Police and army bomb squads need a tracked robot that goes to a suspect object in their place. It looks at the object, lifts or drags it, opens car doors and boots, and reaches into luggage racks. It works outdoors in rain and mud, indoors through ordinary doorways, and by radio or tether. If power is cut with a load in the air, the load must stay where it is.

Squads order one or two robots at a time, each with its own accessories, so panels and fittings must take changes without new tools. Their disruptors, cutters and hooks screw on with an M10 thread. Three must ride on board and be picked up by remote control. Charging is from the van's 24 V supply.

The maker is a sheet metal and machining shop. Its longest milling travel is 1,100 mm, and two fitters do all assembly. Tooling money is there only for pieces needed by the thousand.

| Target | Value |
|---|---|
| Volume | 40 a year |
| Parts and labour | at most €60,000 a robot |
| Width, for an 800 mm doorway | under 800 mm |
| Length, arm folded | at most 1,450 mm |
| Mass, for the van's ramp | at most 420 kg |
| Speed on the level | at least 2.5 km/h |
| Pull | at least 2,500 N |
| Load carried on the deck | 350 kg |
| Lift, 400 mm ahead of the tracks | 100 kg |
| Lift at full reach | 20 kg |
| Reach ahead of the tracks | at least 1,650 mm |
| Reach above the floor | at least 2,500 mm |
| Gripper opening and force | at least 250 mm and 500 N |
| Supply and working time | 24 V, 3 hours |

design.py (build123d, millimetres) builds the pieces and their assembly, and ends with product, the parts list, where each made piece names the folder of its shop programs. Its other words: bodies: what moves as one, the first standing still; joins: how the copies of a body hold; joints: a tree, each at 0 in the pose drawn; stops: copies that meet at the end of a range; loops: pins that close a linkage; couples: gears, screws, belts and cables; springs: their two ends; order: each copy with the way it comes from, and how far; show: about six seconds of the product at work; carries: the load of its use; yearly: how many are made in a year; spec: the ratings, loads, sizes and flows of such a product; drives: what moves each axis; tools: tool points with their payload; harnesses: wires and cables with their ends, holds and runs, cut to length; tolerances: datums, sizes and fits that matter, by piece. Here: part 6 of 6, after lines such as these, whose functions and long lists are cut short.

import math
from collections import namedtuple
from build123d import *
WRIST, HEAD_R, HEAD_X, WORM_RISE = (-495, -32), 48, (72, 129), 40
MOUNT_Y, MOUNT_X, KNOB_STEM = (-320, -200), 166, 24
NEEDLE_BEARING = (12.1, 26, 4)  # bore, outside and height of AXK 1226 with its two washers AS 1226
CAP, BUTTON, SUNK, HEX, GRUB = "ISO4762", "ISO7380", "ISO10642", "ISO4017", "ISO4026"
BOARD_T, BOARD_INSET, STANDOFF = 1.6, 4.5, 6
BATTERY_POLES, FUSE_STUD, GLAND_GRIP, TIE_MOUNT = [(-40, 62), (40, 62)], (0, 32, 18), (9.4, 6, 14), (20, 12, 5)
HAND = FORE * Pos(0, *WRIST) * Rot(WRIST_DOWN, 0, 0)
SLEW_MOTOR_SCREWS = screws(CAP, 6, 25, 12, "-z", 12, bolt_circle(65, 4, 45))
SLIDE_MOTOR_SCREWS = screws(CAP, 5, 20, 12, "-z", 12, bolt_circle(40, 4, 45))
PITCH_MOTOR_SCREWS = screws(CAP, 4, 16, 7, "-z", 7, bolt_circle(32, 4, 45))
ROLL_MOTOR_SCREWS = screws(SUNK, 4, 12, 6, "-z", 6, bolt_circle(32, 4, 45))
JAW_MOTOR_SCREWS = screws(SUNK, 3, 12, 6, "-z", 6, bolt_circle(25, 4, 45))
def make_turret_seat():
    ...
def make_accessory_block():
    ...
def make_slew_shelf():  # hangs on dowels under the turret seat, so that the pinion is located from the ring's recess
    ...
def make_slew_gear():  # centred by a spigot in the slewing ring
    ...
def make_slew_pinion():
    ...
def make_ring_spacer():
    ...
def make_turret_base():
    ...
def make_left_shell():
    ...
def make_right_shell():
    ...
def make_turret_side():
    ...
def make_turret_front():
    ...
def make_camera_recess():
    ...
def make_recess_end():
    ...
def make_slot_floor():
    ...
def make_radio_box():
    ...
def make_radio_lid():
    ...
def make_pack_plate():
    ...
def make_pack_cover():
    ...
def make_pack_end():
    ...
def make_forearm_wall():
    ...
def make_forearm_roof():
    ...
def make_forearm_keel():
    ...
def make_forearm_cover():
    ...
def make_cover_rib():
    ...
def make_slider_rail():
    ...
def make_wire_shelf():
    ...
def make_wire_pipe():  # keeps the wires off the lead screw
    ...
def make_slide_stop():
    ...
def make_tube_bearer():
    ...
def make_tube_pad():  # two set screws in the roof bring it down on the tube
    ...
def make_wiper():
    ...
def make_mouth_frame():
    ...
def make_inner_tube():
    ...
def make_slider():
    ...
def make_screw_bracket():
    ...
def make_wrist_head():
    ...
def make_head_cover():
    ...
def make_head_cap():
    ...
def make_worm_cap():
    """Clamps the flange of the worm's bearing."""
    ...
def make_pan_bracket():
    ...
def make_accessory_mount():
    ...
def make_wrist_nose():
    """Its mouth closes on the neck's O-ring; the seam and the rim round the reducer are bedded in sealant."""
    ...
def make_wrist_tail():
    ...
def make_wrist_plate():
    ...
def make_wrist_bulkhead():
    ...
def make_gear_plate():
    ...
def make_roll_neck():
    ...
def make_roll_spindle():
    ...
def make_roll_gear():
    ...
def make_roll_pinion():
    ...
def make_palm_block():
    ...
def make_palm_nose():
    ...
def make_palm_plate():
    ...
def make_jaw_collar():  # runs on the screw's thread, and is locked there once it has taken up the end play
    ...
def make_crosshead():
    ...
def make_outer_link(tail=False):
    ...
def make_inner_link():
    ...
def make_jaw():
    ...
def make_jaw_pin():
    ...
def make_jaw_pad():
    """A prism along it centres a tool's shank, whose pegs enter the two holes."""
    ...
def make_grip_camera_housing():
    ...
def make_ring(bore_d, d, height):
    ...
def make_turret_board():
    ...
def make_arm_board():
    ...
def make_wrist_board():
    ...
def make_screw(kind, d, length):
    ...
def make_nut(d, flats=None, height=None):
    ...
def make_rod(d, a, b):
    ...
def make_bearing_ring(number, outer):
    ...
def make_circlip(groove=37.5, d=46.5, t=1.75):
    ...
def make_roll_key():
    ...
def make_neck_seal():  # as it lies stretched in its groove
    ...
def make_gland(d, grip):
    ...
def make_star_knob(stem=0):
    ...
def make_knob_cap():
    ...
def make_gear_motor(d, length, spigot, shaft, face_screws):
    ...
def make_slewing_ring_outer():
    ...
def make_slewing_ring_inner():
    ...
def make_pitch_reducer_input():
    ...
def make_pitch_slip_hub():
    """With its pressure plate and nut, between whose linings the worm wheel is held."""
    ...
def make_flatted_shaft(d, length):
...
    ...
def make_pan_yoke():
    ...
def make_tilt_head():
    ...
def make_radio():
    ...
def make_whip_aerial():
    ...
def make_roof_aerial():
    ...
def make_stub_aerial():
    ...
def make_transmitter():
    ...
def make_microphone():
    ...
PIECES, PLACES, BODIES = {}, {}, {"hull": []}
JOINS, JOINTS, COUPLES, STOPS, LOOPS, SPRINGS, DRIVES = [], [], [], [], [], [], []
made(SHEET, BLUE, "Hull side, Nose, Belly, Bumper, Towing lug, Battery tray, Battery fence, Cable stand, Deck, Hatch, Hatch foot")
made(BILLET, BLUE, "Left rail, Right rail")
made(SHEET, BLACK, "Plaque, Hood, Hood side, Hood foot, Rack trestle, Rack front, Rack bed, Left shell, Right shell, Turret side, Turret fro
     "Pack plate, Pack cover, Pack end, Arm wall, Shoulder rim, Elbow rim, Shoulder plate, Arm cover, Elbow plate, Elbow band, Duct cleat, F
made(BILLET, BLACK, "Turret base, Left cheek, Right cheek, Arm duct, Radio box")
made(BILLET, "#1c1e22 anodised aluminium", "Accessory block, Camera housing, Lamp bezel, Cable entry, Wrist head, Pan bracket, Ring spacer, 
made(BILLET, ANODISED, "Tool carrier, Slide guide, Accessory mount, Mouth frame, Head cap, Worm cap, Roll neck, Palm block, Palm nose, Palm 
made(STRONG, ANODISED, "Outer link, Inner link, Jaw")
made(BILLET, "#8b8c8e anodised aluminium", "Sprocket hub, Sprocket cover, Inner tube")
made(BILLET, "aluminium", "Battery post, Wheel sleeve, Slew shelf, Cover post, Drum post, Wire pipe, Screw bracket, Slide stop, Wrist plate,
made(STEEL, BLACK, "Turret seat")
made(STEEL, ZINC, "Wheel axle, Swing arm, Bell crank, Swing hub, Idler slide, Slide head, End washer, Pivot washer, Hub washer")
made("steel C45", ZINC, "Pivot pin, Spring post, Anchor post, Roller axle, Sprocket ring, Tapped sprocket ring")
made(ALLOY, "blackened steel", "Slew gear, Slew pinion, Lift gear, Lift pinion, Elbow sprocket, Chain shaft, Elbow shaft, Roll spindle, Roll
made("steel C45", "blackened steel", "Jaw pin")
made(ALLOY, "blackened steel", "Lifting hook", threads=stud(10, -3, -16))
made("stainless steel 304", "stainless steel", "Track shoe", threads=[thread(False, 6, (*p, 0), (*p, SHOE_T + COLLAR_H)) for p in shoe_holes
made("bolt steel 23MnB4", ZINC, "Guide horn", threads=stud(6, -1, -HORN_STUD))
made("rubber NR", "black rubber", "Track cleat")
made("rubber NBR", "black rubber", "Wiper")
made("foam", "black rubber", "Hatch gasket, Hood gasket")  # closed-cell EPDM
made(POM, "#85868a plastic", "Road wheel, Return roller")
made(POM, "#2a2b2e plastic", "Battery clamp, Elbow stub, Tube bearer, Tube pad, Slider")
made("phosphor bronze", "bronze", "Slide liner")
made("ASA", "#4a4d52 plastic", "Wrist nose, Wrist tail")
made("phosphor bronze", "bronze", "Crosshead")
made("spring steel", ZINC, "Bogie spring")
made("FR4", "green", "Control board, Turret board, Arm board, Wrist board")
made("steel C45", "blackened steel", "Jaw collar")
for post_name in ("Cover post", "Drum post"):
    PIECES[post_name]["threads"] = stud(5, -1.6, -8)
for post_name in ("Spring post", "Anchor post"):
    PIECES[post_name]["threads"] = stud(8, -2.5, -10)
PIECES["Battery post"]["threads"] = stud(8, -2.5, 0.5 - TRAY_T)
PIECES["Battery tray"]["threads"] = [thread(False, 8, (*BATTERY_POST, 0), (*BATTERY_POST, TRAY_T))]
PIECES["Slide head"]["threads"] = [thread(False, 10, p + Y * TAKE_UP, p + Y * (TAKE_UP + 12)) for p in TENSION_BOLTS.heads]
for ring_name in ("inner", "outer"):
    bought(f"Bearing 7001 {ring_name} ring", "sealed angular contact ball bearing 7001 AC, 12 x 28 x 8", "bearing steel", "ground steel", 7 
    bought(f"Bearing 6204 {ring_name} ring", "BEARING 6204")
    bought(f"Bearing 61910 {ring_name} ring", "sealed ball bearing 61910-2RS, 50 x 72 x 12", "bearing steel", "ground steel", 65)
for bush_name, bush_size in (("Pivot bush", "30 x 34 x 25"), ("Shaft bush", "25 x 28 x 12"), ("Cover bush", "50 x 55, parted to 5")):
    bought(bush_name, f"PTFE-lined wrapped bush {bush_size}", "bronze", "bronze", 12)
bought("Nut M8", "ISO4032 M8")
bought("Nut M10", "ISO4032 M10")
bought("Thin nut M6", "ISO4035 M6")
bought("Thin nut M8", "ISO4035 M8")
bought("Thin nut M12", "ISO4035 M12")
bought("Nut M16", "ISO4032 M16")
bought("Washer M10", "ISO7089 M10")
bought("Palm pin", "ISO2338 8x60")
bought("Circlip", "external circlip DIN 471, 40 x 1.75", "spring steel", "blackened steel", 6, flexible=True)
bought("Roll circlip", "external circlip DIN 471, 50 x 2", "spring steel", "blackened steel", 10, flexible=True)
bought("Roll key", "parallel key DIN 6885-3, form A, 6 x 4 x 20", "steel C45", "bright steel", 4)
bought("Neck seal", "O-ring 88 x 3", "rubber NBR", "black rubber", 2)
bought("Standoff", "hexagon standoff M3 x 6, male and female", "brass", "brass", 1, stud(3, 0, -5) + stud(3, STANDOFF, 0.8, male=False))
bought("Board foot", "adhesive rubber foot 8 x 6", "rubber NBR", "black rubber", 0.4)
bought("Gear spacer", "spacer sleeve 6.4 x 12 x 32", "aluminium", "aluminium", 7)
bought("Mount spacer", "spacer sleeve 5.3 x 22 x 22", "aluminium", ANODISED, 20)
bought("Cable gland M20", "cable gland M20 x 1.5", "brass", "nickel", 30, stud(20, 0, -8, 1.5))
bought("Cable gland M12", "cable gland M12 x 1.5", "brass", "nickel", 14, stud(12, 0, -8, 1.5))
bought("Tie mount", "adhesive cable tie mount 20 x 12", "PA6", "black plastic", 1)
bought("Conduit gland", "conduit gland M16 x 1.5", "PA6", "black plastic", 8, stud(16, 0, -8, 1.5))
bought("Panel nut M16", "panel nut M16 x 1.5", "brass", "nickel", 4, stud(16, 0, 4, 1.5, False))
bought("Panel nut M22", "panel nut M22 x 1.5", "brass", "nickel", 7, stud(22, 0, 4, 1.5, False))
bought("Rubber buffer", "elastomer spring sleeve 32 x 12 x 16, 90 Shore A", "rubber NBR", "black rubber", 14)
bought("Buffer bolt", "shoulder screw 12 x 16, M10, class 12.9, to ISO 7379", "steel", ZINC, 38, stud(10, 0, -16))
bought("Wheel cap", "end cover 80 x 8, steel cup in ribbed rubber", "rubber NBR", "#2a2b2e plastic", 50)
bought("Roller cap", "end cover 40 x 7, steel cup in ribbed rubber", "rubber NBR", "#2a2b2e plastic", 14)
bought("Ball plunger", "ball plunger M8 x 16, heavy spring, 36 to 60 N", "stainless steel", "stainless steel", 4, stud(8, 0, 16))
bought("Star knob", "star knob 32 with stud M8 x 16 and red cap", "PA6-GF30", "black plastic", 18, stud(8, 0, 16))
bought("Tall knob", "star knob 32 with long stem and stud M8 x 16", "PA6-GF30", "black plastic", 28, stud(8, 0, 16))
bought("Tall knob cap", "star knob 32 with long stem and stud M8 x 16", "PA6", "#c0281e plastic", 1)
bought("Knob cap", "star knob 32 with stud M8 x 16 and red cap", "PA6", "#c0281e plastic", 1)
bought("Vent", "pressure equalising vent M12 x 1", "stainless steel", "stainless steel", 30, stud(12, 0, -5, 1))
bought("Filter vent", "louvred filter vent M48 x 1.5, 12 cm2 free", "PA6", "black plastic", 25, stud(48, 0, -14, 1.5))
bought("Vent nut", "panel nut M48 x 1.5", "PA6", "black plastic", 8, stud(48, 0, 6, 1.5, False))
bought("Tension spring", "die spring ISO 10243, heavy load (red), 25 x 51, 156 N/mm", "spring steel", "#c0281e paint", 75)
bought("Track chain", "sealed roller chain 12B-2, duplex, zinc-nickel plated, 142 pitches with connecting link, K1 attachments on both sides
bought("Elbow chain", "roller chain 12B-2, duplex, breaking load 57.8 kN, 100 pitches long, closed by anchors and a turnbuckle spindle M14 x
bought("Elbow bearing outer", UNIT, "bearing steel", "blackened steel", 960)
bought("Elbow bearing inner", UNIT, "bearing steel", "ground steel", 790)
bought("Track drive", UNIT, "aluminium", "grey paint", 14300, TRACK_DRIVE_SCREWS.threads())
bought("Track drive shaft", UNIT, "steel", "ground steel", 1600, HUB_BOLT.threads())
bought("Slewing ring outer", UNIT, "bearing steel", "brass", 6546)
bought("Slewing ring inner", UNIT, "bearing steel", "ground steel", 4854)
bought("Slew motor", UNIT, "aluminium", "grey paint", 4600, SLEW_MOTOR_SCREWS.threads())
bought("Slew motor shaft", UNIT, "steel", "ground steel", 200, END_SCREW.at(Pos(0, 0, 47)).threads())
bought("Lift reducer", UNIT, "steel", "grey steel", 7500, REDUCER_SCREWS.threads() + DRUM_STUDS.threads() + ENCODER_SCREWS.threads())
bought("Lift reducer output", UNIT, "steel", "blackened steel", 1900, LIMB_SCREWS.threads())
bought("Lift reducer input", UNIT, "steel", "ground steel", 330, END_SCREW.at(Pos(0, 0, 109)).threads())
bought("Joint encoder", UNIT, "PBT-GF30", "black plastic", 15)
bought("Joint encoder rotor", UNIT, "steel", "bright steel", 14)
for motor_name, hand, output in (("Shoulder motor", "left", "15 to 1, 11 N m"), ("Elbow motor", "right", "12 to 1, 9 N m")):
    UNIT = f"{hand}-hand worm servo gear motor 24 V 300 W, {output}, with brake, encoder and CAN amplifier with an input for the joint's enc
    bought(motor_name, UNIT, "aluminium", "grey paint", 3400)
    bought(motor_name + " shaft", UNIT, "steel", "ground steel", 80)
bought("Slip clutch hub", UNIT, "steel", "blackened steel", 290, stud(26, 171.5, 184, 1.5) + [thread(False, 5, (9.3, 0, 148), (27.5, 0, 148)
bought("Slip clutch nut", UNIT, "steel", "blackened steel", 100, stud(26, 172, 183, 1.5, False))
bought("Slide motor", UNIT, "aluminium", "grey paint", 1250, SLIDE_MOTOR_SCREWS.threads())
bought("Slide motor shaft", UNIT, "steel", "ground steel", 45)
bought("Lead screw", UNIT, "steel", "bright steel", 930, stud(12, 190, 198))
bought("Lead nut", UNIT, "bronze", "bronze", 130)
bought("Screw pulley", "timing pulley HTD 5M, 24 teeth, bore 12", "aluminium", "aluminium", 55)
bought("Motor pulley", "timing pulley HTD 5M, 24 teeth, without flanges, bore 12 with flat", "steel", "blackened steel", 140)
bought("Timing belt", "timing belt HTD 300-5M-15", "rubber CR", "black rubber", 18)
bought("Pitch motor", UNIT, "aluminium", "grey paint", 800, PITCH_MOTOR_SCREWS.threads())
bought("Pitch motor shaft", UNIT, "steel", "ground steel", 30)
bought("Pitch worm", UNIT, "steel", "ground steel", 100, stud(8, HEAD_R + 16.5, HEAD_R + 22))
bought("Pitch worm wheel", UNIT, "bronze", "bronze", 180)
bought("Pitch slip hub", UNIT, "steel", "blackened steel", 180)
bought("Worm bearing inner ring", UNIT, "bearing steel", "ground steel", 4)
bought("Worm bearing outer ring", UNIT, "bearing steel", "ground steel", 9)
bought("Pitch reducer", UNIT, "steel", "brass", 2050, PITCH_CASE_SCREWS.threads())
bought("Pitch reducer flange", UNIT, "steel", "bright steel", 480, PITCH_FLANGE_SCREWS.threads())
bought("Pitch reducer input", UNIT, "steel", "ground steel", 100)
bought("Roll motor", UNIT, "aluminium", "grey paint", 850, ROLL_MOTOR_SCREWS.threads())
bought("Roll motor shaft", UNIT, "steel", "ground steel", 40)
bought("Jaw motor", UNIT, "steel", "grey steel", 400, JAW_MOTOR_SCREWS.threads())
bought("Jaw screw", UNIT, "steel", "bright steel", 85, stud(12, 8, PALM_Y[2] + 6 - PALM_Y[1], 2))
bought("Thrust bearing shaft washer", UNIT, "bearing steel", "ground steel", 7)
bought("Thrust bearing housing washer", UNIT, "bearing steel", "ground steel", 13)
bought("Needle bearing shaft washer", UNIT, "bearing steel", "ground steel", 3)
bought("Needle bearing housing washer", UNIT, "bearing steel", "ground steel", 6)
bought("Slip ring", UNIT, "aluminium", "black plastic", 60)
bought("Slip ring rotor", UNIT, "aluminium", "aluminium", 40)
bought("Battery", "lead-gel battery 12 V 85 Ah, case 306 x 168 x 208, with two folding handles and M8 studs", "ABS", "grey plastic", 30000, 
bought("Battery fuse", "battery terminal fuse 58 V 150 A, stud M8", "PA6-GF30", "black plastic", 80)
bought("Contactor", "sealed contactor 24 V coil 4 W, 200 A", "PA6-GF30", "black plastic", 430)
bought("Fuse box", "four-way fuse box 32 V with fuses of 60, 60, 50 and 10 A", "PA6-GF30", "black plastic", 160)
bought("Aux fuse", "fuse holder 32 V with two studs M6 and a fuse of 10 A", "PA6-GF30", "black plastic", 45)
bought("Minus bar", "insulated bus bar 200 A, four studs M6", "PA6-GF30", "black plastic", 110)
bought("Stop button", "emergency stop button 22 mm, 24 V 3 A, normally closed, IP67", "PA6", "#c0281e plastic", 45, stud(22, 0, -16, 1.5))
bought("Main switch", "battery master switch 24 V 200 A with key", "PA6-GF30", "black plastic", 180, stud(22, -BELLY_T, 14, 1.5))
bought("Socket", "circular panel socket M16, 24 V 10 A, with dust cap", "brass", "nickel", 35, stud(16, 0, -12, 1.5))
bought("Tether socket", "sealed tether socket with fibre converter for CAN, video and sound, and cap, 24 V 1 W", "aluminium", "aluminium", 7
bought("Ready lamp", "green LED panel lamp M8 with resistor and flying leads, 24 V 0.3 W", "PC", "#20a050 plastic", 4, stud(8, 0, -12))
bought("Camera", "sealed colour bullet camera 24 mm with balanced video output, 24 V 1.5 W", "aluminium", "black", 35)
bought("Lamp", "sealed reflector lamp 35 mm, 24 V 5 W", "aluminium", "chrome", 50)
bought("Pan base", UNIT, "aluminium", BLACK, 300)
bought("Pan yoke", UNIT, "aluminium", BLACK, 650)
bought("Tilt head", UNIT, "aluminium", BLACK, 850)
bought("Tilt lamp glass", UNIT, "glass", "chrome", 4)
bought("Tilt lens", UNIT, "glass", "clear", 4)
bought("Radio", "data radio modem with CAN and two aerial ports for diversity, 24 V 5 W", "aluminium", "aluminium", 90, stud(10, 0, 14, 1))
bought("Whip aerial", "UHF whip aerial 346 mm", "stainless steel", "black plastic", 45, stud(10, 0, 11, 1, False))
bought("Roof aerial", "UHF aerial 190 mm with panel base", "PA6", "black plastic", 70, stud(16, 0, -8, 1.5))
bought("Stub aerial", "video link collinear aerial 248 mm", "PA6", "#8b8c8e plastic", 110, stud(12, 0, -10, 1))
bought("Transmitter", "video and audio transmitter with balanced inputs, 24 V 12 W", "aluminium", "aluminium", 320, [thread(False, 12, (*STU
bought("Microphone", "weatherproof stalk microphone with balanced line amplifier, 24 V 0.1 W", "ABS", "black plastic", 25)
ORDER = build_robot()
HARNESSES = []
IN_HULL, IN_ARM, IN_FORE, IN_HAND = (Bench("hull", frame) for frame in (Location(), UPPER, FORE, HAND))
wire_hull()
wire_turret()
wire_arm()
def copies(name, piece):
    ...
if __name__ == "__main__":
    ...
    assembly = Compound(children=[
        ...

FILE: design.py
        *copies("Turret base", make_turret_base()),  # Turret base
        *copies("Countersunk screw M10x35", make_screw(SUNK, 10, 35)),  # Countersunk screw M10x35
        *copies("Cable gland M20", make_gland(20, GLAND_GRIP[0])),  # Cable gland M20
        *copies("Ring spacer", make_ring_spacer()),  # Ring spacer
        *copies("Turret seat", make_turret_seat()),  # Turret seat
        *copies("Dowel 8x20", make_rod(8, 0, 20)),  # Dowel 8x20
        *copies("Accessory block", make_accessory_block()),  # Accessory block
        *copies("Slewing ring outer", make_slewing_ring_outer()),  # Slewing ring outer
        *copies("Slewing ring inner", make_slewing_ring_inner()),  # Slewing ring inner
        *copies("Cap screw M10x35", make_screw(CAP, 10, 35)),  # Cap screw M10x35
        *copies("Slew gear", make_slew_gear()),  # Slew gear
        *copies("Cap screw M10x100", make_screw(CAP, 10, 100)),  # Cap screw M10x100
        *copies("Slew shelf", make_slew_shelf()),  # Slew shelf
        *copies("Slew motor", make_gear_motor(80, 215, 40, 26, SLEW_MOTOR_SCREWS)),  # Slew motor
        *copies("Slew motor shaft", make_slew_motor_shaft()),  # Slew motor shaft
        *copies("Slew pinion", make_slew_pinion()),  # Slew pinion
        *copies("Cap screw M8x70", make_screw(CAP, 8, 70)),  # Cap screw M8x70
        *copies("Button screw M8x35", make_screw(BUTTON, 8, 35)),  # Button screw M8x35
        *copies("Button screw M6x20", make_screw(BUTTON, 6, 20)),  # Button screw M6x20
        *copies("Turret board", make_turret_board()),  # Turret board
        *copies("Slot floor", make_slot_floor()),  # Slot floor
        *copies("Button screw M4x12", make_screw(BUTTON, 4, 12)),  # Button screw M4x12
        *copies("Left shell", make_left_shell()),  # Left shell
        *copies("Panel nut M16", make_nut(16, 19, 4)),  # Panel nut M16
        *copies("Right shell", make_right_shell()),  # Right shell
        *copies("Roof aerial", make_roof_aerial()),  # Roof aerial
        *copies("Pack plate", make_pack_plate()),  # Pack plate
        *copies("Cap screw M5x10", make_screw(CAP, 5, 10)),  # Cap screw M5x10
        *copies("Transmitter", make_transmitter()),  # Transmitter
        *copies("Cap screw M4x12", make_screw(CAP, 4, 12)),  # Cap screw M4x12
        *copies("Turret front", make_turret_front()),  # Turret front
        *copies("Camera recess", make_camera_recess()),  # Camera recess
        *copies("Recess end", make_recess_end()),  # Recess end
        *copies("Tether socket", make_tether_socket()),  # Tether socket
        *copies("Radio box", make_radio_box()),  # Radio box
        *copies("Radio", make_radio()),  # Radio
        *copies("Whip aerial", make_whip_aerial()),  # Whip aerial
        *copies("Forearm wall", make_forearm_wall()),  # Forearm wall
        *copies("Slider rail", make_slider_rail()),  # Slider rail
        *copies("Wire shelf", make_wire_shelf()),  # Wire shelf
        *copies("Forearm roof", make_forearm_roof()),  # Forearm roof
        *copies("Forearm keel", make_forearm_keel()),  # Forearm keel
        *copies("Slide stop", make_slide_stop()),  # Slide stop
        *copies("Ready lamp", make_ready_lamp()),  # Ready lamp
        *copies("Cable gland M12", make_gland(12, GLAND_GRIP[1])),  # Cable gland M12
        *copies("Board foot", make_rod(8, 0, STANDOFF)),  # Board foot
        *copies("Arm board", make_arm_board()),  # Arm board
        *copies("Countersunk screw M8x40", make_screw(SUNK, 8, 40)),  # Countersunk screw M8x40
        *copies("Wrist head", make_wrist_head()),  # Wrist head
        *copies("Pitch motor", make_gear_motor(42, 130, 22.9, 8, PITCH_MOTOR_SCREWS)),  # Pitch motor
        *copies("Pitch motor shaft", make_flatted_shaft(8, HEAD_R + 15)),  # Pitch motor shaft
        *copies("Cap screw M4x16", make_screw(CAP, 4, 16)),  # Cap screw M4x16
        *copies("Inner tube", make_inner_tube()),  # Inner tube
        *copies("Tube bearer", make_tube_bearer()),  # Tube bearer
        *copies("Wiper", make_wiper()),  # Wiper
        *copies("Mouth frame", make_mouth_frame()),  # Mouth frame
        *copies("Countersunk screw M4x16", make_screw(SUNK, 4, 16)),  # Countersunk screw M4x16
        *copies("Slider", make_slider()),  # Slider
        *copies("Wire pipe", make_wire_pipe()),  # Wire pipe
        *copies("Set screw M3x6", make_screw(GRUB, 3, 6)),  # Set screw M3x6
        *copies("Countersunk screw M5x16", make_screw(SUNK, 5, 16)),  # Countersunk screw M5x16
        *copies("Lead nut", make_lead_nut()),  # Lead nut
        *copies("Lead screw", make_lead_screw()),  # Lead screw
        *copies("Cap screw M5x20", make_screw(CAP, 5, 20)),  # Cap screw M5x20
        *copies("Screw bracket", make_screw_bracket()),  # Screw bracket
        *copies("Bearing 7001 inner ring", make_bearing_ring(7001, outer=False)),  # Bearing 7001 inner ring
        *copies("Bearing 7001 outer ring", make_bearing_ring(7001, outer=True)),  # Bearing 7001 outer ring
        *copies("Slide motor", make_gear_motor(52, 125, 23.9, 12, SLIDE_MOTOR_SCREWS)),  # Slide motor
        *copies("Slide motor shaft", make_flatted_shaft(12, 40)),  # Slide motor shaft
        *copies("Motor pulley", make_motor_pulley()),  # Motor pulley
        *copies("Screw pulley", make_screw_pulley()),  # Screw pulley
        *copies("Thin nut M12", make_nut(12)),  # Thin nut M12
        *copies("Timing belt", make_timing_belt()),  # Timing belt
        *copies("Tube pad", make_tube_pad()),  # Tube pad
        *copies("Set screw M6x25", make_screw(GRUB, 6, 25)),  # Set screw M6x25
        *copies("Set screw M8x8", make_screw(GRUB, 8, 8)),  # Set screw M8x8
        *copies("Thin nut M6", make_nut(6, height=3.2)),  # Thin nut M6
        *copies("Countersunk screw M6x25", make_screw(SUNK, 6, 25)),  # Countersunk screw M6x25
        *copies("Pitch reducer", make_pitch_reducer()),  # Pitch reducer
        *copies("Pitch reducer flange", make_pitch_reducer_flange()),  # Pitch reducer flange
        *copies("Pitch reducer input", make_pitch_reducer_input()),  # Pitch reducer input
        *copies("Wrist plate", make_wrist_plate()),  # Wrist plate
        *copies("Pitch slip hub", make_pitch_slip_hub()),  # Pitch slip hub
        *copies("Pitch worm wheel", make_ring(34, 58, 12)),  # Pitch worm wheel
        *copies("Pitch worm", make_pitch_worm()),  # Pitch worm
        *copies("Worm bearing inner ring", make_ring(8, 12.5, 7)),  # Worm bearing inner ring
        *copies("Worm bearing outer ring", make_worm_bearing_outer()),  # Worm bearing outer ring
        *copies("Thin nut M8", make_nut(8, height=4)),  # Thin nut M8
        *copies("Worm cap", make_worm_cap()),  # Worm cap
        *copies("Countersunk screw M3x16", make_screw(SUNK, 3, 16)),  # Countersunk screw M3x16
        *copies("Roll neck", make_roll_neck()),  # Roll neck
        *copies("Bearing 61910 inner ring", make_bearing_ring(61910, outer=False)),  # Bearing 61910 inner ring
        *copies("Bearing 61910 outer ring", make_bearing_ring(61910, outer=True)),  # Bearing 61910 outer ring
        *copies("Roll spindle", make_roll_spindle()),  # Roll spindle
        *copies("Neck seal", make_neck_seal()),  # Neck seal
        *copies("Roll key", make_roll_key()),  # Roll key
        *copies("Dowel 3x14", make_rod(3, 0, 14)),  # Dowel 3x14
        *copies("Wrist bulkhead", make_wrist_bulkhead()),  # Wrist bulkhead
        *copies("Cap screw M5x25", make_screw(CAP, 5, 25)),  # Cap screw M5x25
        *copies("Roll gear", make_roll_gear()),  # Roll gear
        *copies("Roll circlip", make_circlip(47, 58, 2)),  # Roll circlip
        *copies("Gear plate", make_gear_plate()),  # Gear plate
        *copies("Roll motor", make_gear_motor(42, 130, 20, 12, ROLL_MOTOR_SCREWS)),  # Roll motor
        *copies("Roll motor shaft", make_roll_motor_shaft()),  # Roll motor shaft
        *copies("Countersunk screw M4x12", make_screw(SUNK, 4, 12)),  # Countersunk screw M4x12
        *copies("Roll pinion", make_roll_pinion()),  # Roll pinion
        *copies("Set screw M5x6", make_screw(GRUB, 5, 6)),  # Set screw M5x6
        *copies("Gear spacer", make_ring(6.4, 12, 32)),  # Gear spacer
        *copies("Cap screw M6x50", make_screw(CAP, 6, 50)),  # Cap screw M6x50
        *copies("Slip ring", make_slip_ring()),  # Slip ring
        *copies("Slip ring rotor", make_slip_ring_rotor()),  # Slip ring rotor
        *copies("Cap screw M4x8", make_screw(CAP, 4, 8)),  # Cap screw M4x8
        *copies("Wrist nose", make_wrist_nose()),  # Wrist nose
        *copies("Palm block", make_palm_block()),  # Palm block
        *copies("Jaw motor", make_gear_motor(32, 94, 16, 12, JAW_MOTOR_SCREWS)),  # Jaw motor
        *copies("Jaw screw", make_jaw_screw()),  # Jaw screw
        *copies("Cap screw M6x35", make_screw(CAP, 6, 35)),  # Cap screw M6x35
        *copies("Needle bearing housing washer", make_ring(*NEEDLE_BEARING[:2], NEEDLE_BEARING[2] - 1)),  # Needle bearing housing washer
        *copies("Needle bearing shaft washer", make_ring(*NEEDLE_BEARING[:2], 1)),  # Needle bearing shaft washer
        *copies("Jaw collar", make_jaw_collar()),  # Jaw collar
        *copies("Crosshead", make_crosshead()),  # Crosshead
        *copies("Thrust bearing shaft washer", make_ring(10, 24, 2.5)),  # Thrust bearing shaft washer
        *copies("Thrust bearing housing washer", make_ring(11, 24, 6.5)),  # Thrust bearing housing washer
        *copies("Palm nose", make_palm_nose()),  # Palm nose
        *copies("Palm plate", make_palm_plate()),  # Palm plate
        *copies("Jaw", make_jaw()),  # Jaw
        *copies("Jaw pad", make_jaw_pad()),  # Jaw pad
        *copies("Inner link", make_inner_link()),  # Inner link
        *copies("Outer link", make_outer_link()),  # Outer link
        *copies("Jaw pin", make_jaw_pin()),  # Jaw pin
        *copies("Palm pin", make_rod(8, 0, 60)),  # Palm pin
        *copies("Grip camera housing", make_grip_camera_housing()),  # Grip camera housing
        *copies("Cap screw M4x50", make_screw(CAP, 4, 50)),  # Cap screw M4x50
        *copies("Wrist board", make_wrist_board()),  # Wrist board
        *copies("Wrist tail", make_wrist_tail()),  # Wrist tail
        *copies("Microphone", make_microphone()),  # Microphone
        *copies("Pan bracket", make_pan_bracket()),  # Pan bracket
        *copies("Pan base", make_pan_base()),  # Pan base
        *copies("Pan yoke", make_pan_yoke()),  # Pan yoke
        *copies("Tilt head", make_tilt_head()),  # Tilt head
        *copies("Tilt lamp glass", make_rod(32, 0, 1.5)),  # Tilt lamp glass
        *copies("Tilt lens", make_rod(36, 0, 1.5)),  # Tilt lens
        *copies("Forearm cover", make_forearm_cover()),  # Forearm cover
        *copies("Cover rib", make_cover_rib()),  # Cover rib
        *copies("Mount spacer", make_ring(5.3, 22, 22)),  # Mount spacer
        *copies("Accessory mount", make_accessory_mount()),  # Accessory mount
        *copies("Countersunk screw M5x35", make_screw(SUNK, 5, 35)),  # Countersunk screw M5x35
        *copies("Tall knob", make_star_knob(KNOB_STEM)),  # Tall knob
        *copies("Tall knob cap", make_knob_cap()),  # Tall knob cap
        *copies("Vent", make_vent()),  # Vent
        *copies("Countersunk screw M3x10", make_screw(SUNK, 3, 10)),  # Countersunk screw M3x10
        *copies("Head cover", make_head_cover()),  # Head cover
        *copies("Head cap", make_head_cap()),  # Head cap
        *copies("Radio lid", make_radio_lid()),  # Radio lid
        *copies("Pack cover", make_pack_cover()),  # Pack cover
        *copies("Pack end", make_pack_end()),  # Pack end
        *copies("Stub aerial", make_stub_aerial()),  # Stub aerial
        *copies("Turret side", make_turret_side()),  # Turret side
        *copies("Button screw M6x25", make_screw(BUTTON, 6, 25)),  # Button screw M6x25
    ])

product = {
    "name": "Tracked bomb disposal robot",
    "yearly": 40,
    "pieces": PIECES,
    "bodies": BODIES,
    "joins": JOINS,
    "joints": JOINTS,
    "stops": STOPS,
    "loops": LOOPS,
    "couples": COUPLES,
    "springs": SPRINGS,
    "drives": DRIVES,
    "harnesses": HARNESSES,
    "order": ORDER,
    # These pairs are screwed together on the bench to ream their dowel holes, are marked, and stay together
    "tolerances": {"together": [["Turret base", "Left cheek"], ["Turret base", "Right cheek"], ["Elbow shaft", "Forearm wall"]]},
    "tools": [{"on": "Palm nose-1", "at": tuple((HAND * Pos(0, -450, 0)).position), "payload_kg": 20}],  # at full reach
    "carries": [{"on": ["Deck-1"], "newtons": 3430}],
    "spec": {"size": [685, 1300, None], "grams": 375000, "volts": 24, "run_hours": 3,
             "loads": [{"on": "Wrist head-1", "newtons": 981, "way": [0, 0, -1]}]},  # 100 kg close in, with the gripper hanging
    "show": [
        {"move": {"left track": 240, "right track": 240, "camera tilt": -75}, "seconds": 0.7},
        {"move": {"shoulder": 75, "elbow": -75, "turret": 25, "jaws": 27, "camera pan": 20}, "seconds": 1.3},
        {"move": {"shoulder": 130, "elbow": -92, "telescope": 300, "wrist pitch": 5, "camera pan": 0}, "seconds": 1.3},
        {"move": {"jaws": 4}, "seconds": 0.5},
        {"move": {"shoulder": 85, "elbow": -95, "telescope": 100, "wrist pitch": -10, "turret": -50}, "seconds": 1.3},
        {"move": {"wrist roll": 180, "wrist pitch": 45}, "seconds": 0.9},
    ],
}
